**Background**

Water and food laboratories titrate rows of similar samples every day, and a technician stands beside each one. Our catalogue for such laboratories needs an automated titration sample changer with its motor burette, a means of emptying the beakers, and a notebook computer to run the method. It is a premium product: reliability comes before cost. We expect to sell 300 a year. We have a general instrument workshop, with outside suppliers for metal and plastic parts, coatings, glass, electronics and standard components.

**Goals**

- Run at least 20 samples without attention, and notice a missing beaker.
- Take samples of 40 to 70 mL, plus up to 20 mL of titrant.
- Bring the next sample under the probes within 2 s, and lower the probes into it within 10 s.
- Raise 3 kg of probes and accessories, and hold them if the power fails.
- Dose 20 mL in one filling, within 25 s, in steps of 5 µL or finer and with an error below 0.2%.
- Stir, empty the beaker within a minute, and rinse the probes.
- Let a user change from one titrant to another by hand, without tools.

**Constraints**

- The changer with its samples: at most 500 mm wide, 700 mm deep and 820 mm high, without mains plug. The whole set: at most 25 kg.
- Mains of 100 to 240 V through an IEC C14 inlet, at most 115 W; safety to IEC 61010-1.
- Interfaces: 1 L bottles with GL45 necks, 12 mm electrodes in 14 mm ground joints, M6 and M8 tube fittings, USB.
- Titrants are aqueous acids, alkalis and iodine solutions.
- A spilled beaker must not wet mains parts.
- A hand leaning with 50 N on the edge of the sample carrier must neither tip nor damage the changer.

---

**What one sample asks**

A cycle is: present, lower, stir, dose, empty, rinse, raise. The lift sees 3 kg of payload plus about 1.2 kg of its own. The sample carrier sees little torque but a hand of 50 N at its edge. The burette pushes against perhaps 0.5 bar.

A beaker 117 mm high and 41 mm across holds about 120 mL, enough for 90 mL of liquid and the probes. At 40 mL the liquid stands about 37 mm deep, and the electrode's end sits 11 mm above the floor, so it is well covered.

**Turn the samples, or move the head over them?**

A gantry over a grid would be compact, but it needs two horizontal axes besides the lift, and dripping probes would cross other samples. I turn the samples under a head that only rises and falls. One row of 22 beakers on a 334 mm circle leaves 6.5 mm between neighbours and gives a rack 420 mm across. Two rows would make the rack smaller but need a swinging head.

The rack is two PVC plates on four posts. It sits on an aluminium platter, where two unequally spaced pins let it go on one way only.

**Placing a beaker**

The electrode clears the beaker wall by about 2.7 mm. A stepper driving the rack directly moves 1.8° a step, so on full steps it could miss by half a step, or 2.6 mm at the beaker. Two spur stages, 18:108 and 18:150, give 50:1. A step is then 0.1 mm, and tooth play adds about 0.5 mm.

Steel pinions run on acetal wheels. At its full 1.7 A the motor would give 0.42 × 50 × 0.9 = 19 N m, which is 315 N on a main-wheel tooth and about 88 MPa, too much for acetal. At 0.64 A it gives 7 N m and 33 MPa. Accelerating a full rack takes well under 1 N m.

The spindle runs in two 6004 bearings with centres 36 mm apart. The leaning hand makes 50 × 0.21 = 10.5 N m, or 292 N on each bearing, which is small beside their static rating of about 5 kN.

**A lift that stays up**

A belt would be faster, but 3 kg would fall when the power fails unless I add a brake. A Tr10 screw with 4 mm lead has a lead angle of 8.1°, and its dry acetal nut locks itself at any friction above 0.14. At 25 mm/s it turns at 375 rpm.

With the motor held to 0.94 A, torque is 0.55 × 0.94 / 2 = 0.26 N m. At a friction of 0.25 that gives 0.26 / (0.0045 × tan 22.6°) = 139 N, against 41 N of weight.

The head hangs 134 mm in front of the screw that lifts it, and the bushes' centres are 35 mm apart. Plain bushes at a friction of 0.2 would add 2 × 0.2 × 134 / 35 = 1.5 times the load. Ball bushes avoid this. Each carries about 65 N and is rated for 372 N.

**The head and its lines**

The head is turned from polypropylene and milled for two ground-joint sockets, the dosing and suction tips and three leaning rinse nozzles. At the working depth of 190.5 mm the suction tip is 1.3 mm above the beaker's floor. The stroke is 235 mm, so lower vessels can be reached too, with shorter probes.

Five tubes and two leads cross to the head in a cable chain laid at a 78 mm radius; its limit is 55 mm. The arch sets the height of the changer.

**A burette that belongs to its bottle**

With the burette in the base, every change of titrant would mean flushing cylinder and valve. On the bottle, each titrant keeps its own glass, and the drive moves with the line to the head. The drive's three studs twist 30° into keyholes, and an index bolt with a lever holds them.

The bore is 25 mm and the stroke 42 mm: 20.6 mL. The gear motor's 0.015 N m becomes 0.0225 N m at an M6 screw, about 31 N on the piston at a friction of 0.18. Liquid at 0.5 bar asks 25 N, though I expect lip and tubes to need only about 15 N in normal dosing. One screw turn moves 0.49 mL, so 5 µL is about 1/98 of a turn.

Titrant meets PTFE, glass, ceramic and perfluorinated seals. Two lapped ceramic discs, pressed together with 70 N, switch the ports. The valve motor gives 0.2 × 64 / 18 = 0.7 N m; I estimate 0.3 N m of friction.

**Emptying without a wetted mechanism**

In a peristaltic pump the waste touches only tubes, hose and their fittings. It stands in its own case, away from the mains compartment. Four rollers 90° apart work against a shoe of 100°, so one always closes the hose; its two 1.6 mm walls are pressed to 2.7 mm. Displacement is at most 32 mm² × 147 mm × 200 rpm = 0.94 L/min, against 0.09 L/min needed. The excess is for losses in the narrow suction line. The motor is rated at 0.35 N m; the hose's torque must be measured.

**Keeping spills from the mains**

The platter's skirt overlaps a collar on the drum. Sponge seals close the gaps between hood, drum and tower, a gutter under its seam drains through the chassis, and a sloping cover protects the power supply. Foam plugs close the tower's shafts. Inlet, supply, panel and hoods are earthed to one chassis stud.

**Making 300 a year**

The drum is sand cast in aluminium: a drafted shell with screw ribs, on modest tooling. Its roughly 0.85 L of metal would weigh 3.8 kg more in iron and take the set past 25 kg.

The chassis is cut from 6.35 mm aluminium plate and weighs 2.0 kg. In steel, 4.76 mm thick, it would weigh 4.4 kg and take the set to 25.3 kg. Between the drum's screws and the tower's, 236 mm apart, turntable, samples and lift bend the plate with about 5.4 N m. That turns the tower by 5400 × 236 / (69,000 × 5120) = 0.0036 rad and brings the dosing tip's end, 150 mm higher, 0.5 mm nearer to the beaker's wall. It has 1.8 mm there, of which aluminium of 4.76 mm would take 1.3 mm.

The tower is an aluminium extrusion 472 mm long. One section gives walls, web and screw ports, where a folded tower would need added blocks. Beakers, 6,600 a year, are moulded in polypropylene. The tower cap and burette shell are moulded ABS. Hoods and pump case are laser-cut and folded, so changes cost no press tools. Shafts, the lift's plates and the burette's plastic valve parts are turned or milled.

Motors, bearings, ball bushes, glass, valve discs, probes, chain, rinse pump, supply, stop button and notebook are bought.

**Building and servicing it**

The power supply goes on the chassis first, then the turntable drive and the boards, and the drum closes over the drive. The lift is assembled between its two plates and slid into the tower. The hood's halves slide in from the sides. Head, rack and shield follow. The pump's motor comes out with its plate.

**Check against the brief**

- Samples: met, 22. Missing-beaker detection: an infrared sensor, to be tested with translucent beakers.
- Sample volume: met; 90 mL and about 15 mL of dipped probes make 105 of the beaker's 120 mL.
- Next sample: 16.4° at 20°/s takes 0.8 s plus ramps; met. Lowering takes 7.6 s plus ramps; met.
- Raising 3 kg: met. Holding without power: to be tested, also on a worn nut.
- Burette: 20 mL met. They take 40.7 mm at 2.1 mm/s, or 19.4 s of the 25 s, if liquid and lip together ask no more than the motor's 31 N; that is to be measured, and more would need a stronger gear motor. Steps and 0.2% error are to be tested; a bore tolerance of 0.01 mm alone gives 0.08%.
- Stirring, emptying in a minute and rinsing: provided, to be tested.
- Changing titrant by hand: met; the drive twists off and goes on the next bottle, but the line to the head must still be flushed.
- Size: met, 420 wide, or 459 with the stop button beside it, about 630 deep with its tubes, and 730 high. Mass: to be weighed; the pieces as drawn add up to about 23 kg.
- Mains: 100 to 240 V and C14 inlet met. Motors, pumps and valve ask 32 W besides the two steppers; the 115 W limit is to be measured. IEC 61010-1: missed as long as the head can trap a hand, as told below; the rest is to be tested.
- GL45, 14 mm joints, M6, M8 and USB: met.
- Titrants: chosen for, with soak tests to come. Spills: to be tested.
- Leaning hand: the changer alone weighs about 17 kg, so tipping sideways takes 17 × 9.81 × 98 / 112 = 146 N. At the front, 162 mm beyond the feet, 50 N is held if the centre of mass lies behind the turntable's axis, where tower and lift put it; tipping is met. The lower rack plate sees about 11 MPa at the platter's edge and 16 MPa across the magnet pockets, against about 50 MPa for PVC, and will bend visibly; to be tested.
- Cost: not costed.

The descending head can press on a hand with about 180 N, or 240 N if the nut's friction is only 0.14, and the mains switch is at the back. So a stop button stands at the front, on a lead. Its contact holds in a relay that feeds all the motors: a push on the button, or a pulled plug, stops them. Releasing the button starts nothing: once dropped, the relay is drawn in again only when the user restarts the method at the notebook.

The button doesn't free a hand that is already caught. Before release the lift's carriage must rest loose on its nut, with a switch that stops the lift when they part: the head then presses with its weight alone, about 41 N, and can be lifted off a hand. How the loose nut is kept from turning, and where the switch and its lead go, has to be worked out; the model doesn't have the loose carriage or its switch yet.

Some weak spots stay open, to be mended before release. At the valve motor's limit the acetal ring gear's teeth see nearly 60 MPa, close to their strength: the limit must come down towards the valve's friction, once that is measured, or the teeth must be wider. The lift arms' dowels are close together, so an occasional joint will need a push or another arm: one dowel of each pair must become a diamond pin, as under the hub. The burette sockets' data lines have no surge protection: the main board needs suppressor diodes there.

design.py (build123d, millimetres) builds the pieces and their assembly, and ends with product, the parts list, where each made piece names the folder of its shop programs. Its other words: bodies: what moves as one, the first standing still; joins: how the copies of a body hold; joints: a tree, each at 0 in the pose drawn; stops: copies that meet at the end of a range; loops: pins that close a linkage; couples: gears, screws, belts and cables; cables: drawn only; order: each copy with the way it comes from, and how far; show: about six seconds of the product at work; beside: lies by the product; carries: the load of its use; yearly: how many are made in a year; spec: the ratings, loads, sizes and flows of such a product; drives: what moves each axis; tools: tool points with their payload; tolerances: datums, sizes and fits that matter, by piece. Part 1 of 6:

FILE: design.py
"""Robotic titration sample changer: turntable, lift tower, bottle-top burette, peristaltic pump and notebook."""

import math
from collections import namedtuple
from functools import cache

from build123d import *


UP, DOWN, REAR, FRONT, RIGHT, LEFT = (0, 0, 1), (0, 0, -1), (0, 1, 0), (0, -1, 0), (1, 0, 0), (-1, 0, 0)
SIDES = (1, -1)
PITCH = {1.6: 0.35, 2: 0.4, 2.5: 0.45, 3: 0.5, 4: 0.7, 5: 0.8, 6: 1, 8: 1.25}  # ISO 261 coarse threads
CLEAR = {1.6: 1.8, 2: 2.4, 3: 3.4, 4: 4.5, 5: 5.5, 6: 6.6}  # ISO 273 clearance holes
SINK = {3: 6.8, 4: 9.1}  # countersinks for ISO 10642 heads
CAP_HEAD = {1.6: (3, 1.5), 2: (3.8, 1.5), 3: (5.5, 2.5), 4: (7, 3), 5: (8.5, 4), 6: (10, 5)}  # ISO 4762: head, key
BUTTON_HEAD = {3: (5.7, 1.65, 2), 4: (7.6, 2.2, 2.5)}  # ISO 7380: head, height, key
LEAD_IN, EDGE = 0.5, 0.3
SHEET, THICK_SHEET, BOARD_T = 1.21, 1.52, 1.6
CLINCH = {3: (4.2, 6.3, 1.5), 4: (5.4, 7.9, 2)}  # self-clinching nuts: hole, body, height
CORD_D, CORD_HOLE, CORD_FLATS = 3.8, 8, 7.3  # strain relief bush
DOWEL_D, DOWEL_L, DOWEL_TIGHT, DOWEL_SLIP = 4, 12, 3.97, 4.03  # ISO 2338 dowels, pressed into one piece and sliding into the other
PLATE_ZONE, BLOCK_ZONE = 0.045, 0.02  # position zones of the lift's dowel holes in cut plate and in milled blocks
DIAMOND_D, DIAMOND_WIDE, DIAMOND_SHANK = 3.95, 3.2, 4.5  # the second pin under hub and tower is relieved toward the first, so it only clocks them
SERRATED_T, LUG_T = 0.8, 0.75  # serrated lock washers as they lie under load, and ring terminals

Bore = namedtuple("Bore", "kind d depth way at through sink head pitch flat")


def bores(kind, d, depth, way, points, through=False, sink=0, head=None, pitch=None, flat=False):
    """Like holes that start at the points: drilled, tapped or reamed; head is a counterbore's diameter and depth."""
    return [Bore(kind, d, depth, way, at, through, sink, head, (pitch or PITCH[d]) if kind == "tap" else 0, flat) for at in points]


def port_floor(d):
    return 2 * d + 3.5 * PITCH[d]


def tube_ports(d, way, points):
    """Threaded ports with a flat floor, on which the nut presses the tube's flange."""
    return bores("tap", d, port_floor(d) - 2 * PITCH[d], way, points, flat=True)


def polar(radius, angle):
    return radius * math.cos(math.radians(angle)), radius * math.sin(math.radians(angle))


def circle_of(radius, angles, z):
    return [(*polar(radius, a), z) for a in angles]


def inward(radius, angle, z):
    """The way and the start of a hole that points at the axis."""
    return (*polar(-1, angle), 0), circle_of(radius, [angle], z)


def level(points, z):
    return [(x, y, z) for x, y in points]


def pair(x, *rest):
    return [(side * x, *rest) for side in SIDES]


def square(side, centre=(0, 0)):
    return [(centre[0] + i * side / 2, centre[1] + j * side / 2) for i in SIDES for j in SIDES]


# ---- Base: the origin lies on the bench under the turntable's axis
FOOT_H, CHASSIS_T = 8.41, 6.35
DECK = FOOT_H + CHASSIS_T
FEET = pair(98, -48) + pair(110, 320)
DRUM_R, DRUM_TOP, DRUM_WALL, DRUM_ROOF, DRAFT = 127, 134, 4.5, 5, 1.5
DRUM_H = DRUM_TOP - DECK
COLLAR_D, COLLAR_BORE, COLLAR_H = 70, 56, 3.5  # under the platter's skirt
DRUM_LINES, LINE_W, LINE_DEEP = (33.5, 56.5), 0.8, 0.4  # two fine grooves, by their height above the bench
DRUM_GROOVES = [(2 * (DRUM_R - deep), z - DECK + side * LINE_W / 2) for z in DRUM_LINES for deep, side in ((0, -1), (LINE_DEEP, -1), (LINE_DEEP, 1), (0, 1))]
DRUM = [(COLLAR_BORE, 0), (2 * DRUM_R, 0, EDGE), *DRUM_GROOVES, (2 * DRUM_R, DRUM_H, -3), (COLLAR_D, DRUM_H, -1), (COLLAR_D, DRUM_H + COLLAR_H, EDGE), (COLLAR_BORE, DRUM_H + COLLAR_H, EDGE)]
DRUM_RIBS, RIB_R, RIB_D = (-90, -60, 30, 150), 119, 14
NOTCH_W, NOTCH_H = 24, 32  # open to the rim, so the drum lifts off its cables
RAIL_Z, RAIL_H, RAIL_T, RAIL_GAP, RAIL_ANGLES = 84, 20, 4.76, 6, range(-90, 270, 72)
RAIL_R = DRUM_R + RAIL_GAP + 0.05
HOOD_X, HOOD_TOP, HOOD_LOW, HOOD_REAR, HOOD_BROW, HOOD_KNEE = 135, 80, 9, 356, 372, 32
CHASSIS_X, CHASSIS_REAR, PANEL_Y = 133.3, 352.2, 353.5
HOOD_GAP, SEAL_SQUEEZE, SEAL_H, SEAL_LEG, SEAL_T = 2.5, 0.85, 4, 4, 0.8  # its halves come off sideways; their sponge seals press on drum, tower and each other, and are a kerb against spills
FOAM_T = 10  # closed-cell plugs that shut the tower's two shafts against spills
PILLARS, PILLAR_D = [(122, 80), (123, 205), (-122, 80), (-123, 290)], 9.5
PILLAR_H = HOOD_TOP - SHEET - DECK
GUTTER_X, GUTTER_FLANGE, GUTTER_ENDS, GUTTER_POST, GUTTER_RISE = 15, 28, (131, 276), (0, 236), 50  # under the seam; both halves are screwed to its flanges
GUTTER_LOW, SEAM_SCREWS, AIR_INLET, DRAIN_D = DECK + GUTTER_RISE, pair(21.5, 160) + pair(21.5, 230), (5, 190), 4.5  # it drains through the air inlet's middle slot
GUTTER_HOLES = bores("drill", CLINCH[3][0], SHEET, DOWN, level(SEAM_SCREWS, HOOD_TOP - SHEET), through=True)
DRIP_COVER = [(117, DECK), (133, DECK), (133, 50), (272, 60)]  # y, z of its foot, wall and roof, which falls away from the supply's terminals
DRIP_X, DRIP_FOOT_X, DRIP_SCREWS = (-132, -24), -56, [(-120, 123), (-70, 123)]
PANEL_SCREWS = pair(105, 344) + [(0, 344)]
SUPPLY_AT, SUPPLY_SIZE, SUPPLY_HOLES, SUPPLY_THREAD, SUPPLY_SINK = (-80, 200), (97, 129, 30), (38.5, 52.5), 2, 7  # screws may enter 2
SUPPLY_SCREWS = [(SUPPLY_AT[0] + i * SUPPLY_HOLES[0], SUPPLY_AT[1] + j * SUPPLY_HOLES[1]) for i in SIDES for j in SIDES]
EARTH_AT, PANEL_EARTH_AT, HOOD_EARTHS = (-75, 278), (-54, 20.5), pair(70, 262)  # threads, stud flanges and the land round the earth screw are masked from the coat
STUD_FLANGE = 0.8  # round each earth stud's flange a serrated washer carries the lug and bites the sheet
INLET_AT, INLET_CUT, INLET_EARS = (-92, 46), (27.5, 47.5), 20  # IEC 60320 C14

# ---- Turntable drive, 50 to 1
MODULE, PINION_TEETH, IDLER_TEETH, WHEEL_TEETH, BACKLASH = 0.8, 18, 108, 150, 0.08
IDLER_AT = (0, MODULE * (PINION_TEETH + WHEEL_TEETH) / 2)
MOTOR_AT = (MODULE * (PINION_TEETH + IDLER_TEETH) / 2, IDLER_AT[1])
NEMA_SIDE, NEMA_PITCH, NEMA_PILOT, TURN_MOTOR_L, LIFT_MOTOR_L = 42.3, 31, 22, 40, 48  # NEMA 17
BEARING_LOW, BEARING_GAP, BEARING_W, BEARING_BORE, BEARING_D = 27, 24, 12, 20, 42  # 6004
BEARING_HIGH = BEARING_LOW + BEARING_W + BEARING_GAP
GEAR_PLATE_Z, PLATE_T = 72, 9.5
GEAR_PLATE_TOP = GEAR_PLATE_Z + PLATE_T
HUB_H, HUB_FLANGE, HUB_FOOT_R, HUB_TOP_R, HUB_ANGLES = GEAR_PLATE_Z - DECK, 6, 37, 26, (45, 135, 225, 315)
HUB = [(36, 0, EDGE), (88, 0, EDGE), (88, HUB_FLANGE, EDGE), (62, HUB_FLANGE, -1), (62, HUB_H, EDGE), (BEARING_D, HUB_H, LEAD_IN),
       (BEARING_D, BEARING_LOW - DECK), (36, BEARING_LOW - DECK)]
OUTER_SPACER = [(37, 0, EDGE), (41.9, 0, EDGE), (41.9, BEARING_GAP, EDGE), (37, BEARING_GAP, EDGE)]
INNER_SPACER = [(20.1, 0, EDGE), (25, 0, EDGE), (25, BEARING_GAP, EDGE), (20.1, BEARING_GAP, EDGE)]
SPINDLE_LOW, SPINDLE_TOP, SPINDLE_D, WHEEL_Z, WHEEL_T, WHEEL_HUB = 18, 142, 28, 98, 10, 20  # the spindle's z is the height above the bench
CLIP_Z, KEY_L, KEY_W, KEY_H = WHEEL_Z + WHEEL_HUB, 16, 8, 7  # DIN 6885 key, DIN 471 groove
KEY_Z = WHEEL_Z + WHEEL_HUB / 2
SPINDLE = [(0, SPINDLE_LOW), (BEARING_BORE, SPINDLE_LOW, 0.8), (BEARING_BORE, BEARING_LOW - 1), (18.4, BEARING_LOW - 1), (18.4, BEARING_LOW + 1),
           (BEARING_BORE, BEARING_LOW + 1), (BEARING_BORE, BEARING_HIGH + BEARING_W), (26, BEARING_HIGH + BEARING_W, EDGE), (26, WHEEL_Z - 4), (34, WHEEL_Z - 4, EDGE),
           (34, WHEEL_Z, EDGE), (SPINDLE_D - 0.03, WHEEL_Z), (SPINDLE_D - 0.03, CLIP_Z), (26.6, CLIP_Z), (26.6, CLIP_Z + 1.6), (SPINDLE_D - 0.03, CLIP_Z + 1.6),
           (SPINDLE_D - 0.03, SPINDLE_TOP, LEAD_IN), (0, SPINDLE_TOP)]
THIRDS, PLATTER_SCREW_R, DISC_SCREW_R = (60, 180, 300), 9.5, 25
PLATTER_DOWEL, DISC_DOWELS, HUB_DOWELS = (0,), (0, 135), (0, 180)  # angles; platter and home disc go on one way only
SPINDLE_HOLES = bores("tap", 4, 10, DOWN, circle_of(PLATTER_SCREW_R, THIRDS, SPINDLE_TOP)) + bores("ream", DOWEL_TIGHT, 8, DOWN, circle_of(PLATTER_SCREW_R, PLATTER_DOWEL, SPINDLE_TOP))
MAIN_WHEEL = [(SPINDLE_D, 0, LEAD_IN), (MODULE * (WHEEL_TEETH + 2), 0), (MODULE * (WHEEL_TEETH + 2), WHEEL_T), (60, WHEEL_T, -1), (60, WHEEL_HUB, EDGE), (SPINDLE_D, WHEEL_HUB, LEAD_IN)]
MAIN_WHEEL_HOLES = bores("tap", 3, 8, DOWN, circle_of(DISC_SCREW_R, THIRDS, WHEEL_HUB)) + bores("ream", DOWEL_TIGHT - 0.04, 11.5, DOWN, circle_of(DISC_SCREW_R, DISC_DOWELS, WHEEL_HUB))
PINION_TIP, CLUSTER_Z, CLUSTER_SEAT, CLUSTER_L = MODULE * (PINION_TEETH + 2), GEAR_PLATE_TOP + 1, 13.5, 26
IDLER_PINION = [(8, 0, EDGE), (12.06, 0, LEAD_IN), (12.06, CLUSTER_SEAT), (PINION_TIP, CLUSTER_SEAT), (PINION_TIP, CLUSTER_L, EDGE), (8, CLUSTER_L, EDGE)]
IDLER_WHEEL = [(12, 0, EDGE), (24, 0, EDGE), (24, 6, -1), (MODULE * (IDLER_TEETH + 2), 6), (MODULE * (IDLER_TEETH + 2), CLUSTER_SEAT), (12, CLUSTER_SEAT, LEAD_IN)]
PIN_CLIP = PLATE_T + CLUSTER_L + 2.2
IDLER_PIN = [(0, 0), (6.04, 0, LEAD_IN), (6.04, PLATE_T), (5.96, PLATE_T + 0.2), (5.96, PIN_CLIP), (5, PIN_CLIP), (5, PIN_CLIP + 0.8), (5.96, PIN_CLIP + 0.8), (5.96, PIN_CLIP + 2.3, EDGE), (0, PIN_CLIP + 2.3)]  # the seat is knurled
MOTOR_PINION = [(5, 0, EDGE), (12, 0, EDGE), (12, 6), (PINION_TIP, 6), (PINION_TIP, 14.5, EDGE), (5, 14.5, EDGE)]
MOTOR_PINION_HOLES = bores("tap", 3, 4.5, FRONT, [(0, 6, 3)], through=True)
HOME_DISC_D, HOME_DISC_T, BARRIER_POSTS, BARRIER_POST_H = 140, 0.91, [(83, 9.5), (83, -9.5)], 35
HOME_DISC_HOLES = bores("ream", DOWEL_SLIP, HOME_DISC_T, UP, circle_of(DISC_SCREW_R, DISC_DOWELS, 0), through=True)
GEAR_PLATE = [(-34, -34), (92, -34), (92, 22), (74, 44), (74, 90), (-14, 90), (-34, 40)]
GEAR_PLATE_HOLES = (bores("drill", CLEAR[4], PLATE_T, UP, circle_of(HUB_TOP_R, HUB_ANGLES, 0), through=True)
                    + bores("drill", CLEAR[3], PLATE_T, DOWN, level(square(NEMA_PITCH, MOTOR_AT), PLATE_T), through=True, head=(6.4, 3.5))
                    + bores("tap", 3, PLATE_T, UP, level(BARRIER_POSTS, 0), through=True) + bores("ream", 6, PLATE_T, UP, level([IDLER_AT], 0), through=True))
HUB_HOLES = (bores("drill", CLEAR[5], HUB_FLANGE, DOWN, circle_of(HUB_FOOT_R, HUB_ANGLES, HUB_FLANGE), through=True) + bores("tap", 4, 10, DOWN, circle_of(HUB_TOP_R, HUB_ANGLES, HUB_H))
             + bores("ream", DOWEL_SLIP, HUB_FLANGE, UP, circle_of(HUB_FOOT_R, HUB_DOWELS, 0), through=True))

# ---- Platter, rack and beakers
RACK_Z, RACK_D, RACK_T, RACK_GAP, RACK_EYE = 147, 420, 5, 38, 145
BEAKERS, BEAKER_CIRCLE, BEAKER_H, BEAKER_LOW, BEAKER_HIGH, BEAKER_WALL, BEAKER_HOLE = 22, 167, 117, 38.8, 41, 1.2, 40.2
BEAKER_SEAT, SEAT_DEEP = 39.3, 2.5  # in the lower plate
BEAKER_FOOT, BEAKER_RING = 6, 1.6  # its floor stands on a ring, which leaves it 120 mL
BEAKER_FLOOR = BEAKER_FOOT + BEAKER_WALL
BEAKER_INSIDE = [(0, BEAKER_FLOOR), (BEAKER_LOW + 0.1 - 2 * BEAKER_WALL, BEAKER_FLOOR, -1), (BEAKER_HIGH - 2 * BEAKER_WALL, BEAKER_H), (0, BEAKER_H)]
BEAKER_ANGLES = [90 + k * 360 / BEAKERS for k in range(BEAKERS)]
POST_R, POST_D, POST_ANGLES = 188, 15.9, [90 + k * 360 / BEAKERS for k in (2.5, 8.5, 13.5, 19.5)]
SPIGOT_D, GUIDE_HOLE, GUIDE_BOLTS = 40, 8.3, [(55, 0), (-48, 0)]  # unequal, so the rack goes on one way only
PLATTER = [(0, SPINDLE_TOP - RACK_Z), (SPINDLE_D, SPINDLE_TOP - RACK_Z), (SPINDLE_D, -8.5, LEAD_IN), (144, -8.5), (144, -11.5, EDGE), (150, -11.5, EDGE), (150, 0, LEAD_IN),
           (SPIGOT_D - 0.2, 0), (SPIGOT_D - 0.2, 4, 1), (0, 4)]
PLATTER_HOLES = (bores("drill", CLEAR[4], 9, DOWN, circle_of(PLATTER_SCREW_R, THIRDS, 4), through=True, sink=SINK[4]) + bores("tap", 6, 9, DOWN, [(0, 0, 4)], through=True)
                 + bores("ream", 7.97, 8.5, DOWN, level(GUIDE_BOLTS, 0), through=True) + bores("ream", DOWEL_SLIP, 9, DOWN, circle_of(PLATTER_SCREW_R, PLATTER_DOWEL, 4), through=True))
GRIP_H, GRIP_SCREW_R, FIXING_L = 66, 25, 75  # the fixing screw's knob stands free on the grip
GRIP = [(CLEAR[6], 0, EDGE), (60, 0, LEAD_IN), (60, 40, -8), (80, 48, -4), (80, GRIP_H, -10), (CLEAR[6], GRIP_H, EDGE)]
GRIP_HOLES = bores("tap", 4, 13, UP, circle_of(GRIP_SCREW_R, THIRDS, 0))
RACK_POST = [(0, 0), (POST_D - 0.3, 0, EDGE), (POST_D - 0.3, RACK_GAP, EDGE), (0, RACK_GAP)]
RACK_POST_HOLES = bores("tap", 4, 13, UP, [(0, 0, 0)]) + bores("tap", 4, 13, DOWN, [(0, 0, RACK_GAP)])
CODE_X, CODE_PITCH, CODE_BITS, RACK_CODE, CODE_SCREW_Y = -88, 18, 6, (0, 2, 5), 36
MAGNET_D, MAGNET_L = 12, 3  # sunk into the rack's underside; each gives its sensor 3.6 mT and the next one 1 mT
CODE_SPOTS = [(k - (CODE_BITS - 1) / 2) * CODE_PITCH for k in range(CODE_BITS)]
CODE_SCREWS = [(CODE_X, side * CODE_SCREW_Y) for side in SIDES]
LOWER_RACK_HOLES = (bores("drill", CLEAR[4], RACK_T, UP, circle_of(POST_R, POST_ANGLES, 0) + circle_of(GRIP_SCREW_R, THIRDS, 0), through=True, sink=SINK[4])
                    + bores("drill", GUIDE_HOLE, RACK_T, UP, level(GUIDE_BOLTS, 0), through=True))
UPPER_RACK_HOLES = bores("drill", CLEAR[4], RACK_T, DOWN, circle_of(POST_R, POST_ANGLES, RACK_T), through=True, sink=SINK[4])
CODE_BOSS_H = 4
CODE_BOARD_TOP = DRUM_TOP - DRUM_ROOF - CODE_BOSS_H
RAIL_MID = RAIL_Z + RAIL_H / 2
DRUM_HOLES = (bores("tap", 4, 10, UP, circle_of(RIB_R, DRUM_RIBS, 0)) + bores("tap", 3, 5.2, UP, level(CODE_SCREWS, CODE_BOARD_TOP - DECK))
              + [b for a in RAIL_ANGLES for b in bores("tap", 4, 8, *inward(DRUM_R, a, RAIL_MID - DECK), through=a not in DRUM_RIBS)])
RAIL_HOLES = [b for a in RAIL_ANGLES for b in bores("drill", CLEAR[4], RAIL_T + 0.5, *inward(RAIL_R + RAIL_T, a, RAIL_H / 2), through=True, sink=SINK[4])]
PILLAR = [(0, 0), (PILLAR_D - 0.3, 0, EDGE), (PILLAR_D - 0.3, PILLAR_H, EDGE), (0, PILLAR_H)]
PILLAR_HOLES = bores("tap", 4, 11, UP, [(0, 0, 0)]) + bores("tap", 4, 12, DOWN, [(0, 0, PILLAR_H)], head=(6, 1.5))

# ---- Tower: its pieces are measured from the lift screw's axis
TOWER_Y, TOWER_X, TOWER_TOP, TOWER_WALL, TOWER_FRONT, TOWER_REAR, WEB_FRONT, WEB_REAR = 301, 43, 487, 4, -23, 51, 23, 26
PORTS, PORT_BOSS, TOWER_DOWELS = pair(37, -5) + pair(37, 29), 12, pair(39.5, -17)
COVER_X, COVER_FRONT, COVER_REAR, COVER_T, COVER_LOW, COVER_TOP = 39.5, -57, -33, 1.9, 83.5, 496
STROKE, LIFT_LEAD, LIFT_SCREW_D, BUFFER_H = 235, 4, 10, 3
CARRIAGE_H, CARRIAGE_X, CARRIAGE_FRONT, CARRIAGE_REAR, WING_X, WING_Y, WING_T = 64, 30, -41.5, 15, 40.5, -28, 8
CARRIAGE_TOP, CARRIAGE_FILLET = TOWER_TOP - BUFFER_H, 5.8
CARRIAGE_Z = CARRIAGE_TOP - CARRIAGE_H
MOTOR_PLATE_Z = CARRIAGE_Z - STROKE - BUFFER_H - PLATE_T
RODS, ROD_D, ROD_SEAT, BUFFERS, HOME_AT = pair(17.5, -29), 10, 3, pair(23, 5), (-20, -10)
BUSH_D, BUSH_L = 19, 29  # linear ball bushes LM10, bonded flush with both ends of the carriage
ROD_Z = MOTOR_PLATE_Z + PLATE_T - ROD_SEAT
ROD_L = TOWER_TOP + ROD_SEAT - ROD_Z
NUT_FLANGE, NUT_T, NUT_BARREL, NUT_L, NUT_SCREW_R, NUT_RECESS = 26, 4, 14, 20, 10, 7.5
PLATE_X, PLATE_FRONT, COVER_SCREW_X = 30.5, COVER_FRONT + COVER_T, 25
MOTOR_SCREW_Z, TOP_SCREW_Z, WEB_SCREW_X = MOTOR_PLATE_Z + PLATE_T / 2, TOWER_TOP + PLATE_T / 2, 25
WING_SCREWS, WING_DOWELS = (8, 32, 56), (20, 44)
WEB_HOLES, WEB_HOLE, SENSOR_WAY, SENSOR_HOLE = (50, 98), 20, (0, -45), 14  # cable ways, whose bushes pass the plugs
LIFT_SEAT, DOSE_SEAT = 18.99, 13.03  # N7 seat of the 626 bearing; the 624 takes thrust both ways and is bonded
CARRIAGE_HOLES = (bores("ream", BUSH_D + 0.03, CARRIAGE_H, UP, level(RODS, 0), through=True) + bores("drill", 14.5, CARRIAGE_H, UP, [(0, 0, 0)], through=True)
                  + bores("tap", 3, 8, UP, circle_of(NUT_SCREW_R, HUB_ANGLES, NUT_RECESS))
                  + [b for s in SIDES for b in bores("tap", 4, 9, (-s, 0, 0), [(s * WING_X, WING_Y, z) for z in WING_SCREWS])
                     + bores("ream", DOWEL_TIGHT, 8.5, (-s, 0, 0), [(s * WING_X, WING_Y, z) for z in WING_DOWELS])])
TARGET_HOLES = bores("tap", 4, 10, DOWN, level([HOME_AT], CARRIAGE_H), sink=SINK[4])  # a steel head for the home switch to see
MOTOR_PLATE_HOLES = (bores("drill", CLEAR[3], PLATE_T, DOWN, level(square(NEMA_PITCH), PLATE_T), through=True, head=(6.4, 3.5))
                     + bores("drill", CLEAR[5], PLATE_T, DOWN, level(RODS, PLATE_T), through=True) + bores("drill", SENSOR_HOLE, PLATE_T, DOWN, level([SENSOR_WAY], PLATE_T), through=True)
                     + bores("tap", 4, 10, FRONT, pair(WEB_SCREW_X, WEB_FRONT, PLATE_T / 2)) + bores("tap", 3, 8, REAR, pair(COVER_SCREW_X, PLATE_FRONT, PLATE_T / 2)))
TOP_PLATE_HOLES = (bores("drill", CLEAR[6], PLATE_T, UP, level(PORTS[:2], 0), through=True) + bores("drill", CLEAR[5], PLATE_T, UP, level(RODS, 0), through=True)
                   + bores("tap", 5, PLATE_T, UP, level([HOME_AT], 0), through=True, pitch=0.5) + bores("drill", 13, PLATE_T, UP, [(0, 0, 0)], through=True)
                   + bores("tap", 3, 9, REAR, pair(COVER_SCREW_X, PLATE_FRONT, PLATE_T / 2)))
SENSOR_SCREWS, SENSOR_EYES, SENSOR_LOW, SENSOR_HIGH = pair(11.5, 279) + pair(11.5, 298), (236, 244, 252), 228, 305
SHIELD_SCREW_Y, KNOB_Z, GUIDE_Z = -17, 472, 432
REAR_SCREWS, REAR_SCREW_Y, REAR_LOW, REAR_TOP, REAR_FLANGE = (104, 241, 378), 41, 79, 440, 16
HOME_LEAD_AT, HOME_LEAD_D = (-35, 42), 2.5  # in a notch of the shaft's plug
TOWER_BOARD, TOWER_BOARD_Z, TOWER_BOARD_HOLES = (56, 120), 195, [(i * 24, j * 42) for i in SIDES for j in SIDES]
CHAIN_W, CHAIN_INNER, CHAIN_H, CHAIN_PITCH, CHAIN_BEND, CHAIN_LIMIT = 61, 50, 23, 30.5, 22.5, 32
CHAIN_BENDS = [0] * 5 + [CHAIN_BEND] * 8 + [0] * 2  # at each pivot, from the tower to the lift
CHAIN_START, OPEN_LINKS, BRACKET_L, BRACKET_SCREW_X, BRACKET_SCREWS = (WEB_REAR + CHAIN_H / 2, 504.5), 3, 44, 17, (24, 38)
TOWER_HOLES = (bores("tap", 6, 18, UP, level(PORTS, 0)) + bores("tap", 6, 12, DOWN, level(PORTS[:2], TOWER_TOP - DECK)) + bores("ream", DOWEL_SLIP, 8.5, UP, level(TOWER_DOWELS, 0))
               + bores("drill", CLEAR[4], 4, FRONT, pair(WEB_SCREW_X, WEB_REAR, MOTOR_SCREW_Z - DECK), through=True)
               + bores("tap", 3, 4, FRONT, [(x, WEB_REAR, TOWER_BOARD_Z + y - DECK) for x, y in TOWER_BOARD_HOLES], through=True)
               + bores("drill", CLINCH[4][0], WEB_REAR - WEB_FRONT, FRONT, [p for z in BRACKET_SCREWS for p in pair(BRACKET_SCREW_X, WEB_REAR, CHAIN_START[1] - z - DECK)], through=True)
               + bores("drill", WEB_HOLE, 4, FRONT, [(0, WEB_REAR, z - DECK) for z in WEB_HOLES], through=True)
               + [b for s in SIDES for b in bores("tap", 4, 7.5, (-s, 0, 0), [(s * TOWER_X, SHIELD_SCREW_Y, z - DECK) for z in (KNOB_Z, GUIDE_Z)], through=True)
                  + bores("drill", CLEAR[3], TOWER_WALL, (-s, 0, 0), [(s * TOWER_X, REAR_SCREW_Y, z - DECK) for z in REAR_SCREWS], through=True, sink=SINK[3])])
REAR_X = TOWER_X - TOWER_WALL - 0.3
REAR_PANEL_HOLES = [b for s in SIDES for b in bores("drill", CLINCH[3][0], THICK_SHEET, (-s, 0, 0), [(s * REAR_X, REAR_SCREW_Y, z - REAR_LOW) for z in REAR_SCREWS], through=True)]
RINSE_PUMP_AT, VALVE_AT, MANIFOLD_AT = (-10, 170), (27, 296.5), (0, 386)  # x, z on the tower's back
GROMMETS, GROMMET_HOLE, RINSE_LEAD_D, DRIP_LOOP = pair(22.5, 114), 12, 3, 21  # below the board; the leads of valve and pump hang in a loop before them
TOWER_SOCKETS = {"stirrer": (-22, 345), "pump": (0, 345), "swing": (22, 345)}  # IEC 61076-2-104 M8 sockets of 3, 4 and 5 poles, so no plug fits a wrong one
SOCKET_THREAD, SOCKET_PITCH, SOCKET_NUT_T = 10, 0.75, 2.5  # they are fitted from inside, so their leads keep their plugs
RINSE_PUMP_EARS, VALVE_EARS, MANIFOLD_EARS = 25, 8, (18, -8)
MANIFOLD_X, MANIFOLD_DEEP, MANIFOLD_LOW, MANIFOLD_TOP, MANIFOLD_PORTS = 26, 20, -13, 20, (-1, 9, 19)  # from its gallery
MANIFOLD_END, MANIFOLD_MOUTHS = [(-MANIFOLD_X, MANIFOLD_DEEP / 2, 0)], [(x, MANIFOLD_DEEP / 2, MANIFOLD_TOP) for x in MANIFOLD_PORTS]
MANIFOLD_HOLES = (tube_ports(8, RIGHT, MANIFOLD_END) + bores("drill", 4, MANIFOLD_X + MANIFOLD_PORTS[-1] + 1, RIGHT, MANIFOLD_END)
                  + tube_ports(6, DOWN, MANIFOLD_MOUTHS) + bores("drill", 2, MANIFOLD_TOP, DOWN, MANIFOLD_MOUTHS, through=True)
                  + bores("tap", 3, 7.5, REAR, pair(MANIFOLD_EARS[0], 0, MANIFOLD_EARS[1])))
CAP_X, CAP_NOSE_X, CAP_WALL, CAP_LOW, CAP_NOSE_LOW, CAP_KNEE, CAP_TOP = 45.8, 42.5, 2.4, 480, 485, 502, 533
CAP_FRONT, CAP_STEP, CAP_RIDGE, CAP_NOTCH, CAP_REAR, CAP_DRAFT = COVER_FRONT - CAP_WALL, -23.2, 27, 22, 56, math.tan(math.radians(0.6))
CAP_HOLES = bores("drill", CLEAR[3], CAP_WALL + 0.2, REAR, pair(COVER_SCREW_X, CAP_FRONT, TOP_SCREW_Z), through=True)

# ---- Lift head
HEAD_Y, HOLDER_D, HOLDER_Z, HOLDER_T, HEAD_D = BEAKER_CIRCLE, 76, 466, 14, 56
EXTENSION_L, EXTENSION_H, EXTENSION_REAR, CHEEK_T, CHEEK_LOW = 34, 27, -61, 4.76, 412  # it passes the sensor's screw heads at 2.3
EXTENSION_Z = CARRIAGE_TOP - EXTENSION_H
HOLDER_REAR = TOWER_Y + EXTENSION_REAR - EXTENSION_L - HEAD_Y
HOLDER_X, HOLDER_SCREW_X, HEAD_SCREW_R, HEAD_SCREW_ANGLES = 30, 22, 32.5, (185, 345)  # the head's screws lie in front of the chain
HOLDER_SCREW_Z, HOLDER_DOWEL_X, CHEEK_SCREWS, CHEEK_DOWELS = 15, 12, [(-67, 7), (-85, 20)], [(-67, 20), (-85, 7)]
HOLDER_DROP, HOLDER_STOP_ANGLE = HOLDER_Z - EXTENSION_Z, 225
HOLDER_HOLES = (bores("tap", 3, 9, DOWN, circle_of(HEAD_SCREW_R, HEAD_SCREW_ANGLES, HOLDER_T)) + bores("tap", 5, 10, FRONT, pair(HOLDER_SCREW_X, HOLDER_REAR, HOLDER_SCREW_Z - HOLDER_DROP))
                + bores("ream", DOWEL_SLIP, 6, FRONT, pair(HOLDER_DOWEL_X, HOLDER_REAR, HOLDER_SCREW_Z - HOLDER_DROP)))
POST_SCREWS, POST_T, POST_X = pair(12, -20), 3.04, 28
EXTENSION_HOLES = (bores("drill", CLEAR[5], EXTENSION_L, FRONT, pair(HOLDER_SCREW_X, 0, HOLDER_SCREW_Z), through=True, head=(10, 12))
                   + bores("tap", 4, 10, DOWN, level(POST_SCREWS, EXTENSION_H))
                   + [b for s in SIDES for b in bores("tap", 4, 9, (-s, 0, 0), [(s * WING_X, y - EXTENSION_REAR, z) for y, z in CHEEK_SCREWS])
                      + bores("ream", DOWEL_TIGHT, 8.5, (-s, 0, 0), [(s * WING_X, y - EXTENSION_REAR, z) for y, z in CHEEK_DOWELS])]
                   + bores("ream", DOWEL_TIGHT, 8.5, REAR, pair(HOLDER_DOWEL_X, -EXTENSION_L, HOLDER_SCREW_Z)))
CHEEK_BACK, CHEEK_KNEE, CHEEK_NOSE = -23.8, -75, -91
CHEEK = [(-53, 0), (CHEEK_BACK, 0), (CHEEK_BACK, CARRIAGE_TOP - CHEEK_LOW), (CHEEK_NOSE, CARRIAGE_TOP - CHEEK_LOW), (CHEEK_NOSE, EXTENSION_Z - CHEEK_LOW), (CHEEK_KNEE, EXTENSION_Z - CHEEK_LOW)]  # y, z
CHEEK_HOLES = [b for kind, d, on_wing, on_extension in (("drill", CLEAR[4], WING_SCREWS, CHEEK_SCREWS), ("ream", DOWEL_SLIP, WING_DOWELS, CHEEK_DOWELS)) for b in
               bores(kind, d, CHEEK_T, DOWN, level([(WING_Y, CARRIAGE_Z + z - CHEEK_LOW) for z in on_wing] + [(y, EXTENSION_Z + z - CHEEK_LOW) for y, z in on_extension], CHEEK_T), through=True)]
HEAD_FLANGE, HEAD_LOW, HEAD_FLAT = 3, -22, 28.4  # a flat on its flange lets it rise past the chain post
HEAD = [(0, HEAD_LOW), (HEAD_D - 0.2, HEAD_LOW, 1), (HEAD_D - 0.2, 0), (72, 0), (72, HEAD_FLANGE, LEAD_IN), (0, HEAD_FLANGE)]
STIRRER_AT, STIRRER_TILT, ELECTRODE_AT, DOSING_AT, SUCTION_AT = (9.5, -6.5), 3, (-9.5, -1.5), (-1, -15.5), (1, 12.5)
ELECTRODE_L, PROPELLER_L, DOSING_L, SUCTION_L = 125, 133, 131, 134.5  # below the head's top; the electrode slides in its sleeve, and the tips in their glands
WORK_DEPTH = 190.5  # 1 short of the beaker's rim: the suction tip ends 1.3 over the floor, 5 mL cover the dosing tip, and 29 mL the electrode's junction
ELECTRODE_SHAFT, DOSING_D, SUCTION_D, GLAND_H, TIP_TAIL = 150, 2, 3.8, 12, 24
NOZZLE_R, NOZZLE_ANGLES, NOZZLE_TILT, NOZZLE_SEAT, NOZZLE_H = 23, (10, 140, 240), 15, 1.8, 22  # they lean in, to spray inside the beaker's rim
NOZZLE_WAYS = [Vector(*polar(-math.sin(math.radians(NOZZLE_TILT)), a), -math.cos(math.radians(NOZZLE_TILT))) for a in NOZZLE_ANGLES]
NOZZLE_HOLES = [b for at, way in zip(circle_of(NOZZLE_R, NOZZLE_ANGLES, HEAD_FLANGE), NOZZLE_WAYS) for b in
                bores("tap", 6, 17, way, [Vector(at) - way * NOZZLE_SEAT], sink=6 + 4 * NOZZLE_SEAT) + bores("drill", 4.2, 29, way, [Vector(at) - way * NOZZLE_SEAT], through=True)]
TAPER_D, TAPER_L, SLEEVE_FLANGE = 14.5, 15, 6  # ISO 383 ground joint 14, 1 in 10
SPOT_FACE_D, SPOT_FACE_DEEP = 19, 1  # keeps the flange of the stirrer's leaning sleeve off the head
HEAD_HOLES = (bores("drill", CLEAR[3], HEAD_FLANGE, DOWN, circle_of(HEAD_SCREW_R, HEAD_SCREW_ANGLES, HEAD_FLANGE), through=True)
              + bores("drill", 4.2, HEAD_FLANGE - HEAD_LOW, DOWN, level([DOSING_AT, SUCTION_AT], HEAD_FLANGE), through=True)
              + bores("tap", 6, 13.5, DOWN, level([DOSING_AT], HEAD_FLANGE)) + bores("tap", 8, 18, DOWN, level([SUCTION_AT], HEAD_FLANGE)))
SHIELD_R, SHIELD_T, SHIELD_Y, SHIELD_LEG, SHIELD_LOW, SHIELD_TOP = 52, 3, 176, 119, 277, 493
SHIELD_GAP = SHIELD_R - SHIELD_T - TOWER_X
SHIELD_HOOK = 5  # its slots end in hooks that drop over the screws
SHIELD_GUIDE = [(CLEAR[4], 0), (12, 0, EDGE), (12, SHIELD_GAP - 0.1), (8, SHIELD_GAP - 0.1), (8, SHIELD_GAP + SHIELD_T + 0.2), (14, SHIELD_GAP + SHIELD_T + 0.2),
                (14, SHIELD_GAP + SHIELD_T + 3, EDGE), (SINK[4], SHIELD_GAP + SHIELD_T + 3), (CLEAR[4], SHIELD_GAP + SHIELD_T + 0.7)]

# ---- Boards: sizes, screw holes, and each socket's reference, JST series and ways, place and turn
PLUG_PITCH = {"SH": 1, "PH": 2, "XH": 2.5}  # signals take SH, so that no sensor's plug fits a motor's socket
PLUG_NAMES = {"PH2": "Two-way socket", "PH3": "Three-way socket", "PH4": "Four-way socket", "PH5": "Five-way socket", "PH8": "Eight-way socket", "XH4": "Big four-way socket",
              "SH3": "Small three-way socket", "SH4": "Small four-way socket", "SH5": "Small five-way socket", "SH6": "Six-way socket", "SH7": "Seven-way socket", "SH8": "Small eight-way socket"}
MAIN_AT, MAIN_BOARD, MAIN_RISE, METER_RISE = (88.5, 290), (86, 124), 10, 25
MAIN_HOLES = [p for y in (-56, 2, 40) for p in pair(38, y)]
METER_BOARD, METER_Y = (86, 68), 28
METER_HOLES = [(x, y - METER_Y) for x, y in MAIN_HOLES[2:]]
MAIN_Z = DECK + MAIN_RISE
METER_Z = MAIN_Z + BOARD_T + METER_RISE
DIN_SOCKETS, USB_SOCKET, PROBE_SOCKETS, SOCKET_AXIS = (-33, -16.5, 0, 16.5), 33.5, (-10, 10, -30, 30), 6.5
USB_NOSE, SCREEN_CAN, SCREEN_Y, SCREEN_NOTCH = 3, (44, 18, 6), 11.7, 6
LEG_HOLE, DIN_LEGS, USB_LEGS = 2.3, [*pair(6.76, -5.5), (0, -4.7)], pair(6.57, USB_NOSE - 15.96) + pair(6.57, USB_NOSE - 10.28)  # the socket shells' legs, from the board's edge
POWER_TERMINAL = (-26, -55)
MAIN_HEADERS = {"motor": ("J2", "PH4", -12, -54, 0), "home": ("J3", "SH4", 1, -58, 0), "code": ("J4", "SH8", 18, -58, 0), "tower": ("J5", "PH8", -35, -40, -90), "meter": ("J6", "SH4", -39, -23, -90)}
METER_HEADERS = {"main": ("J1", "SH4", -20, -30, 0)}
TOWER_HEADERS = {"main": ("J1", "PH8", -9.5, -52, 0), "motor": ("J2", "PH4", 5.5, -52, 0), "sensor": ("J3", "SH4", 15, -56, 0), "rinse": ("J4", "PH2", -GROMMETS[1][0], -52, 0),
                 "home": ("J5", "SH3", 21, 56, 180), "stirrer": ("J6", "PH3", 12.5, 52, 180), "pump": ("J7", "XH4", 0, 50, 180), "valve": ("J8", "PH2", -GROMMETS[0][0], -52, 0),
                 "swing": ("J9", "PH5", -15, 52, 180)}
CODE_BOARD, CODE_HEADERS = (22, 96), {"main": ("J1", "SH8", -7, 0, -90)}
DOSER_BOARD, DOSER_HOLES = (34, 48), pair(10, 0)
DOSER_HEADERS = {"main": ("J1", "SH5", 0, 20, 180), "piston": ("J2", "SH6", -11, -20, 0), "valve": ("J3", "SH6", 11, -20, 0), "switches": ("J4", "SH7", 0, -20, 0)}
CHASSIS_PINS = circle_of(HUB_FOOT_R, HUB_DOWELS, 0) + [(x, TOWER_Y + y, 0) for x, y in TOWER_DOWELS]  # two pairs along x, each a dowel and a diamond pin
CHASSIS_HOLES = (bores("tap", 4, CHASSIS_T, UP, level([*FEET, EARTH_AT], 0), through=True) + bores("tap", 5, CHASSIS_T, UP, circle_of(HUB_FOOT_R, HUB_ANGLES, 0), through=True)
                 + bores("tap", 3, CHASSIS_T, UP, level([*PANEL_SCREWS, *DRIP_SCREWS, GUTTER_POST] + [(MAIN_AT[0] + x, MAIN_AT[1] + y) for x, y in MAIN_HOLES], 0), through=True)
                 + bores("drill", CLEAR[3], CHASSIS_T, UP, level(SUPPLY_SCREWS, 0), through=True, sink=SUPPLY_SINK)
                 + bores("drill", CLEAR[4], CHASSIS_T, UP, circle_of(RIB_R, DRUM_RIBS, 0) + level(PILLARS, 0), through=True)
                 + bores("ream", DOWEL_TIGHT, CHASSIS_T, UP, CHASSIS_PINS, through=True))

# ---- Burette: z is the height above the bench, under the bottle's axis
BURETTE_AT, BURETTE_TURN = (-405, 150), 41
BOTTLE_SIDE, BOTTLE_CORNER, BOTTLE_SHOULDER, BOTTLE_NECK, BOTTLE_TOP = 96, 20, 128, 186, 221
GL45, GL45_NUT, GL45_CORE, GL45_PITCH = 45, 45.4, 42.7, 4  # DIN 168 GL 45: the bottle's thread, and the cap's major and minor diameters
GL45_ROOT, GL45_GROOVE, GL45_BEAD, GL45_Z = 42.3, 1.2, 0.9, 204  # the glass under its bead; groove and bead at their tops, with straight flanks
NUT_LOW, RING_Z, RING_TOP, DISC_Z, DISC_D, DISC_T, PORT_R = 202, 226, 236, 241, 24, 3, 8
BORE, GLASS_D, DOSE_STROKE, PISTON_H = 25, 29, 42, 10  # 20 mL take 40.7; in the rest the piston finds its home and takes up the nut's play
BASE_Z, DISC_SEAT, DISC_PIN_R, DISC_PIN_ANGLES, DISC_PIN_DEEP = DISC_Z + DISC_T + 1, DISC_D + 0.1, 9.5, (45, 210), 4.5  # two pins, not opposite, key each disc one way only
PORT_D, PORT_SEAL, SEAL_GROOVE, SEAL_W = 1.6, (4, 0.8), 21.5, 2.5  # O-rings 2 x 1 squeezed 20%, and 21.5 x 2 squeezed 12%
GLASS_Z = BASE_Z + 8
FLOOR_Z = GLASS_Z + 5
GLASS_TOP, DRIVE_Z, DRIVE_TOP = FLOOR_Z + DOSE_STROKE + PISTON_H + 0.5, 311, 401
NECK_SPIGOT, REBATE_D, REBATE_DEEP = 29, 32.4, 2.4  # an O-ring 29 x 2, squeezed 15%, seals the nut on the distributor's spigot
NECK_NUT = [(GL45_CORE, NUT_LOW, 1.5), (68, NUT_LOW, 1), (68, RING_Z, 1), (REBATE_D, RING_Z, EDGE), (REBATE_D, RING_Z - REBATE_DEEP), (NECK_SPIGOT + 0.2, RING_Z - REBATE_DEEP),
            (NECK_SPIGOT + 0.2, BOTTLE_TOP), (GL45_NUT + 0.2, BOTTLE_TOP), (GL45_NUT + 0.2, BOTTLE_TOP - 5), (GL45_CORE, BOTTLE_TOP - 5)]
STUD_D, STUD_L, STUD_HEAD = 4, 6, 7  # shoulder screws with an M3 thread
INSERT_D, INSERT_L, INSERT_HOLE = 5, 6, 4.6  # steel threads in the PTFE; the nut's shoulder screws seat on them, so no plastic bears their preload
NUT_SCREW_ANGLES, RING_SCREW_R = HUB_ANGLES, 28
NECK_NUT_HOLES = bores("drill", STUD_D + 0.2, RING_Z - NUT_LOW, UP, circle_of(RING_SCREW_R, NUT_SCREW_ANGLES, NUT_LOW), through=True, head=(STUD_HEAD + 0.5, RING_Z - NUT_LOW - STUD_L))
PORT_Z, TUBE_D = RING_Z + 5, 32.4
HOUSING_BORE, LUG_D, LUG_Z, LUG_TOP, LUG_ANGLES, LUG_TWIST = 58, 61.8, 247, 252, (30, 150, 270), 60  # the housing twists under the distributor's three lugs

LOCK_W, LOCK_H, LOCK_Z, LOCK_FLOOR, LOCK_FACE = 20, 6, 239.5, 23, 34  # the black key over the vent clocks the housing to the ports, and takes the torque of valve and hand
LOCK_HOLES = bores("drill", CLEAR[3], LOCK_FACE - LOCK_FLOOR, DOWN, [(0, 0, LOCK_FACE - LOCK_FLOOR)], through=True)  # it is screwed on
INSERT_HOLES = bores("drill", INSERT_HOLE, INSERT_L + 1.5, UP, circle_of(RING_SCREW_R, NUT_SCREW_ANGLES, RING_Z)) + bores("drill", INSERT_HOLE, INSERT_L + 1.5, REAR, [(0, -LOCK_FLOOR, LOCK_Z)])
DOSE_ANGLE, FILL_ANGLE, SPARE_ANGLE, AIR_ANGLE = 90, 0, 180, 270  # the fourth port draws air from the bottle, to empty the tubes
VALVE_PORTS, VENT_R, SPIGOT_Z, RING_R = (DOSE_ANGLE, FILL_ANGLE, SPARE_ANGLE, AIR_ANGLE), 12.5, RING_Z - 12, 35.5
DISTRIBUTOR = [(0, SPIGOT_Z), (NECK_SPIGOT, SPIGOT_Z, EDGE), (NECK_SPIGOT, RING_Z), (2 * RING_R, RING_Z, 1), (2 * RING_R, RING_TOP, 1), (HOUSING_BORE - 0.2, RING_TOP), (HOUSING_BORE - 0.2, LUG_Z), (LUG_D, LUG_Z),
               (LUG_D, LUG_TOP, LEAD_IN), (TUBE_D + 0.15, LUG_TOP, LEAD_IN), (TUBE_D + 0.15, DISC_Z + 2), (DISC_SEAT, DISC_Z + 2, EDGE), (DISC_SEAT, DISC_Z), (0, DISC_Z)]  # its bore is the bearing of the cylinder's foot
DISTRIBUTOR_HOLES = (bores("drill", PORT_D, DISC_Z - PORT_Z, DOWN, circle_of(PORT_R, (DOSE_ANGLE, SPARE_ANGLE), DISC_Z), head=PORT_SEAL)
                     + bores("drill", PORT_D, 12, DOWN, circle_of(PORT_R, (FILL_ANGLE, AIR_ANGLE), DISC_Z), through=True, head=PORT_SEAL)
                     + bores("drill", 2, DISC_PIN_DEEP, DOWN, circle_of(DISC_PIN_R, DISC_PIN_ANGLES, DISC_Z)) + tube_ports(6, UP, circle_of(PORT_R, [FILL_ANGLE], SPIGOT_Z))
                     + bores("drill", 2, PORT_Z - SPIGOT_Z, UP, circle_of(PORT_R, [AIR_ANGLE], SPIGOT_Z) + circle_of(VENT_R, [AIR_ANGLE], SPIGOT_Z))
                     + [b for a in (DOSE_ANGLE, SPARE_ANGLE) for b in tube_ports(6, *inward(RING_R, a, PORT_Z)) + bores("drill", 2.5, RING_R - PORT_R + 0.5, *inward(RING_R, a, PORT_Z))]
                     + bores("tap", 6, 13.5, *inward(RING_R, AIR_ANGLE, PORT_Z)) + bores("drill", 2.5, RING_R - VENT_R + 0.5, *inward(RING_R, AIR_ANGLE, PORT_Z)))
FRAME_LOW, FRAME_Z, FRAME_TOP, FRAME_D, FRAME_HOLLOW, JOURNAL_D = GLASS_TOP + 0.1, 319.4, 322, 62.3, 43, 21.9
STUD_R, STUD_ANGLES, STUD_TWIST = 24.5, (35, 145, 270), 30  # twist lock: the drive's three studs go into keyholes in the housing's roof, one way only
KEYHOLE_PLAY = 4  # degrees each way in their mouths; the pointed teeth of the valve's gears turn the drive by 2.8 at most as they mesh
MARK_ANGLE, MARK_L, MARK_CUTTER, MARK_DEEP = 270, 9, 3.2, 0.3  # a rib on the drive points at one tick of the housing when it is locked, and at the other when it comes off
DETENT_R, DETENT_ANGLES, DETENT_HOLE, DETENT_BALL = 26, (205, 335), 2.4, 3  # two ball plungers take the play out of the lock; the meshed cylinder turns with the twist and shuts the valve
CATCH_ANGLE, CATCH_THREAD, CATCH_PIN, CATCH_TRAVEL = 116, 6, 4, 4  # an index bolt drops into the roof and takes the valve's torque, 27 N at its peak
CATCH_L, CATCH_LEVER_Z, CATCH_LEVER = 20, 24, 15  # its lever stands out through a notch in the shell's back, and is lifted to take the drive off
HOUSING_LOW, HOUSING_D, HOUSING_TOP_D, ROOF_Z, NECK_D = RING_TOP + 0.2, 67.5, 66, FRAME_LOW - STUD_L, 33
HOUSING = [(HOUSING_BORE, HOUSING_LOW), (HOUSING_D, HOUSING_LOW, EDGE), (HOUSING_TOP_D, GLASS_TOP, EDGE), (NECK_D + 0.4, GLASS_TOP, LEAD_IN), (NECK_D + 0.4, ROOF_Z, EDGE), (HOUSING_BORE, ROOF_Z, -0.8),
           (HOUSING_BORE, LUG_TOP + 0.3), (LUG_D + 0.2, LUG_TOP + 0.3), (LUG_D + 0.2, LUG_Z), (HOUSING_BORE, LUG_Z)]
MARKS = [polar((HOUSING_TOP_D + MARK_CUTTER) / 2 - MARK_DEEP, MARK_ANGLE + turn) for turn in (0, STUD_TWIST)]
BASE_SEAL_Z, CROSS_PIN_Z = (GLASS_Z + FLOOR_Z) / 2, GLASS_Z - 3
CROSS_PIN_ANGLES, PIN_SLOT_W, PIN_SLOT_TOP = (0, 150), 2.1, CROSS_PIN_Z + 1.5  # open slots of the tube drive the base's two pins: it goes on one way only, and lifts off by hand
WINDOW_W, WINDOW_LOW, WINDOW_TOP = 20, FLOOR_Z - 1, 296  # two windows in the tube show the glass


def seal_groove(land, floor, z, wide=SEAL_W):
    return [(land, z - wide / 2), (floor, z - wide / 2), (floor, z + wide / 2), (land, z + wide / 2)]


CYLINDER_BASE = [(0, BASE_Z + 2), (DISC_SEAT, BASE_Z + 2), (DISC_SEAT, BASE_Z, EDGE), (GLASS_D + 0.1, BASE_Z, EDGE), (GLASS_D + 0.1, GLASS_Z, EDGE), (BORE - 0.2, GLASS_Z),
                 *seal_groove(BORE - 0.2, SEAL_GROOVE, BASE_SEAL_Z), (BORE - 0.2, FLOOR_Z, EDGE), (0, FLOOR_Z)]
CYLINDER_BASE_HOLES = (bores("drill", PORT_D, FLOOR_Z - BASE_Z - 2, UP, circle_of(PORT_R, [DOSE_ANGLE], BASE_Z + 2), through=True, head=PORT_SEAL)
                       + bores("drill", 2, DISC_PIN_DEEP, UP, circle_of(DISC_PIN_R, DISC_PIN_ANGLES, BASE_Z + 2))
                       + [b for a in CROSS_PIN_ANGLES for b in bores("drill", 2, 9, *inward(GLASS_D / 2 + 0.05, a, CROSS_PIN_Z))])
FINE_MODULE, TUBE_TEETH, VALVE_TEETH, SCREW_TEETH, PISTON_TEETH = 0.5, 64, 18, 36, 24
SPRING_BORE, SPRING_D, SPRING_T, SPRING_H, SHIM_T, THRUST_T = 33.2, 39.6, 0.5, 1.9, 0.5, 1  # the valve's spring stays in the dosing unit, between its roof and the tube's flange
SPRING_Z = ROOF_Z - SHIM_T - SPRING_H
TUBE_FLANGE, FLANGE_TOP, TUBE_GEAR_Z, TUBE_TOP, INDEX_R = 40, SPRING_Z - SHIM_T - THRUST_T, 312.8, 317.8, 13.2  # a magnet in the tube gives the valve its index
HOB_RUN, RIDGE_DROP = 5.2, 0.03  # the ridges of pointed teeth lie just under the turned face
CENTRING_TUBE = [(GLASS_D + 0.2, BASE_Z + 1, EDGE), (TUBE_D, BASE_Z + 1, LEAD_IN), (TUBE_D, FLANGE_TOP - 3), (TUBE_FLANGE, FLANGE_TOP - 3, EDGE), (TUBE_FLANGE, FLANGE_TOP, EDGE), (NECK_D, FLANGE_TOP),
                 *seal_groove(NECK_D, 30.6, TUBE_GEAR_Z - HOB_RUN / 2, HOB_RUN), (NECK_D, TUBE_TOP), (JOURNAL_D + 0.2, TUBE_TOP, LEAD_IN), (JOURNAL_D + 0.2, GLASS_TOP), (GLASS_D + 0.2, GLASS_TOP)]  # its shoulder keeps the piston in
CENTRING_TUBE_HOLES = bores("drill", 1.9, 3.1, DOWN, [(INDEX_R, 0, TUBE_TOP)])
VALVE_MOTOR_AT, PISTON_MOTOR_AT = (0, FINE_MODULE * (TUBE_TEETH + VALVE_TEETH) / 2), (-FINE_MODULE * (SCREW_TEETH + PISTON_TEETH) / 2, 0)
PISTON_Z, ROD_AF, BRIDGE_Z, BRIDGE_T, BRIDGE_SKIN = FLOOR_Z + DOSE_STROKE, 12.7, 372, 7, 2.8
PISTON_D, LIP_D, CUP_BORE, SNAP_D, PISTON_FLOOR, CORE_TOP = BORE - 0.3, BORE + 0.08, 22.5, 23.1, 2.5, 8  # a PTFE cup that seals by its own lip; the core's flange snaps in above the ring
ENERGISER_D, LIP_Z = 19, 4.75  # a dry O-ring 19 x 2 behind the lip, squeezed 12%, keeps it on the glass
CUP_MOUTH, CUP_SLOPE, RAMP_Z = 23.6, math.tan(math.radians(20)), 6.1  # ISO 3601-2 lead-ins for the ring, at the mouth and from the snap's groove to its seat
MOUTH_Z, SNAP_Z = PISTON_H - (CUP_MOUTH - CUP_BORE) / 2 / CUP_SLOPE, RAMP_Z + (SNAP_D - CUP_BORE) / 2 / CUP_SLOPE
CUP_RAMP = [(SNAP_D, SNAP_Z), (CUP_BORE, RAMP_Z)]
CORE_RAMP = [(d - 0.1, z) for d, z in CUP_RAMP]
PISTON = [(0, 0), (PISTON_D, 0, EDGE), (PISTON_D, LIP_Z - 1.3), (LIP_D, LIP_Z - 0.7), (LIP_D, LIP_Z + 0.7), (PISTON_D, LIP_Z + 1.3), (PISTON_D, PISTON_H), (CUP_MOUTH, PISTON_H, -0.2), (CUP_BORE, MOUTH_Z, -1),
          (CUP_BORE, CORE_TOP), (SNAP_D, CORE_TOP), *CUP_RAMP, (CUP_BORE, PISTON_FLOOR), (0, PISTON_FLOOR)]
ROD_FOOT, ROD_BORE, LATCH_Z, LATCH_BORE, LATCH_COIL = PISTON_H + 0.5, 7, 3, 5.9, 2  # the core's knob snaps into a canted-coil spring in the push rod, and swivels there
PISTON_CORE = [(0, PISTON_FLOOR), (CUP_BORE - 0.1, PISTON_FLOOR, EDGE), *seal_groove(CUP_BORE - 0.1, ENERGISER_D, LIP_Z), *CORE_RAMP[::-1], (SNAP_D - 0.1, CORE_TOP), (11, CORE_TOP), (11, ROD_FOOT), (ROD_BORE - 0.1, ROD_FOOT),
               *seal_groove(ROD_BORE - 0.1, LATCH_BORE, ROD_FOOT + LATCH_Z - 0.075, 1.85), (ROD_BORE - 0.1, ROD_FOOT + 2 * LATCH_Z, 0.8), (0, ROD_FOOT + 2 * LATCH_Z)]
PUSH_ROD_Z, PISTON_HOME_Z = PISTON_Z + ROD_FOOT, 327  # a Hall switch in the drive's wall sees the rod's magnet 0.6 before the top stop
PUSH_ROD_L = BRIDGE_Z - PUSH_ROD_Z
LATCH_GROOVE = seal_groove(ROD_BORE, LATCH_BORE + 2 * LATCH_COIL, LATCH_Z, LATCH_COIL)
PUSH_ROD_HOLES = (bores("drill", ROD_BORE, PUSH_ROD_L - 15, UP, [(0, 0, 0)], sink=ROD_BORE + 1) + bores("tap", 6, 16, DOWN, [(0, 0, PUSH_ROD_L)], through=True, sink=7.6)
                  + bores("drill", 3.1, 1.1, REAR, [(0, -ROD_AF / 2, PISTON_HOME_Z - PUSH_ROD_Z)]))
DOSE_SCREW_L, DOSE_GEAR_Z = 52.5, BRIDGE_Z + 5
DOSE_SCREW = [(0, -DOSE_SCREW_L), (6, -DOSE_SCREW_L, 0.7), (6, 0, EDGE), (4, 0), (4, 20, EDGE), (0, 20)]
DOSE_GEAR = [(4, 0), (6.6, 0), (6.6, 4), (FINE_MODULE * (SCREW_TEETH + 2), 4), (FINE_MODULE * (SCREW_TEETH + 2), 9), (12, 9), (12, 15, EDGE), (4, 15, EDGE)]
DOSE_GEAR_HOLES = bores("tap", 3, 5, FRONT, [(0, 6, 12)], through=True)
SMALL_PINION_H, N20_HOLES, N20_SHAFT, N20_FLAT = 5, 4.5, 3, 2.5
VALVE_HOLES, VALVE_BOSS, VALVE_MOTOR_D, VALVE_MOTOR_L, PINION_POCKET = 4.75, 6, 14, 52, 12.5
PISTON_PINION_FIT, VALVE_PINION_FIT = -0.04, 0.03  # on their D shafts: the acetal one is pressed, the brass one bonded
MOTOR_RECESS = (-30, PISTON_MOTOR_AT[0] + 5.4, -7.6, 7.6, 2.5)
WALL_SIZE, WALL_Y, WALL_SCREW_X, DOSER_BOARD_Z = (34, 6, BRIDGE_Z - FRAME_TOP), -11.5, 12.5, 358
SHELL_SCREWS, SHELL_BOSS, SHELL_WELL, SHELL_SEAT_Z = pair(28.3, 0), 7.6, 4.8, FRAME_TOP + 2  # in wells in the shell's shoulders
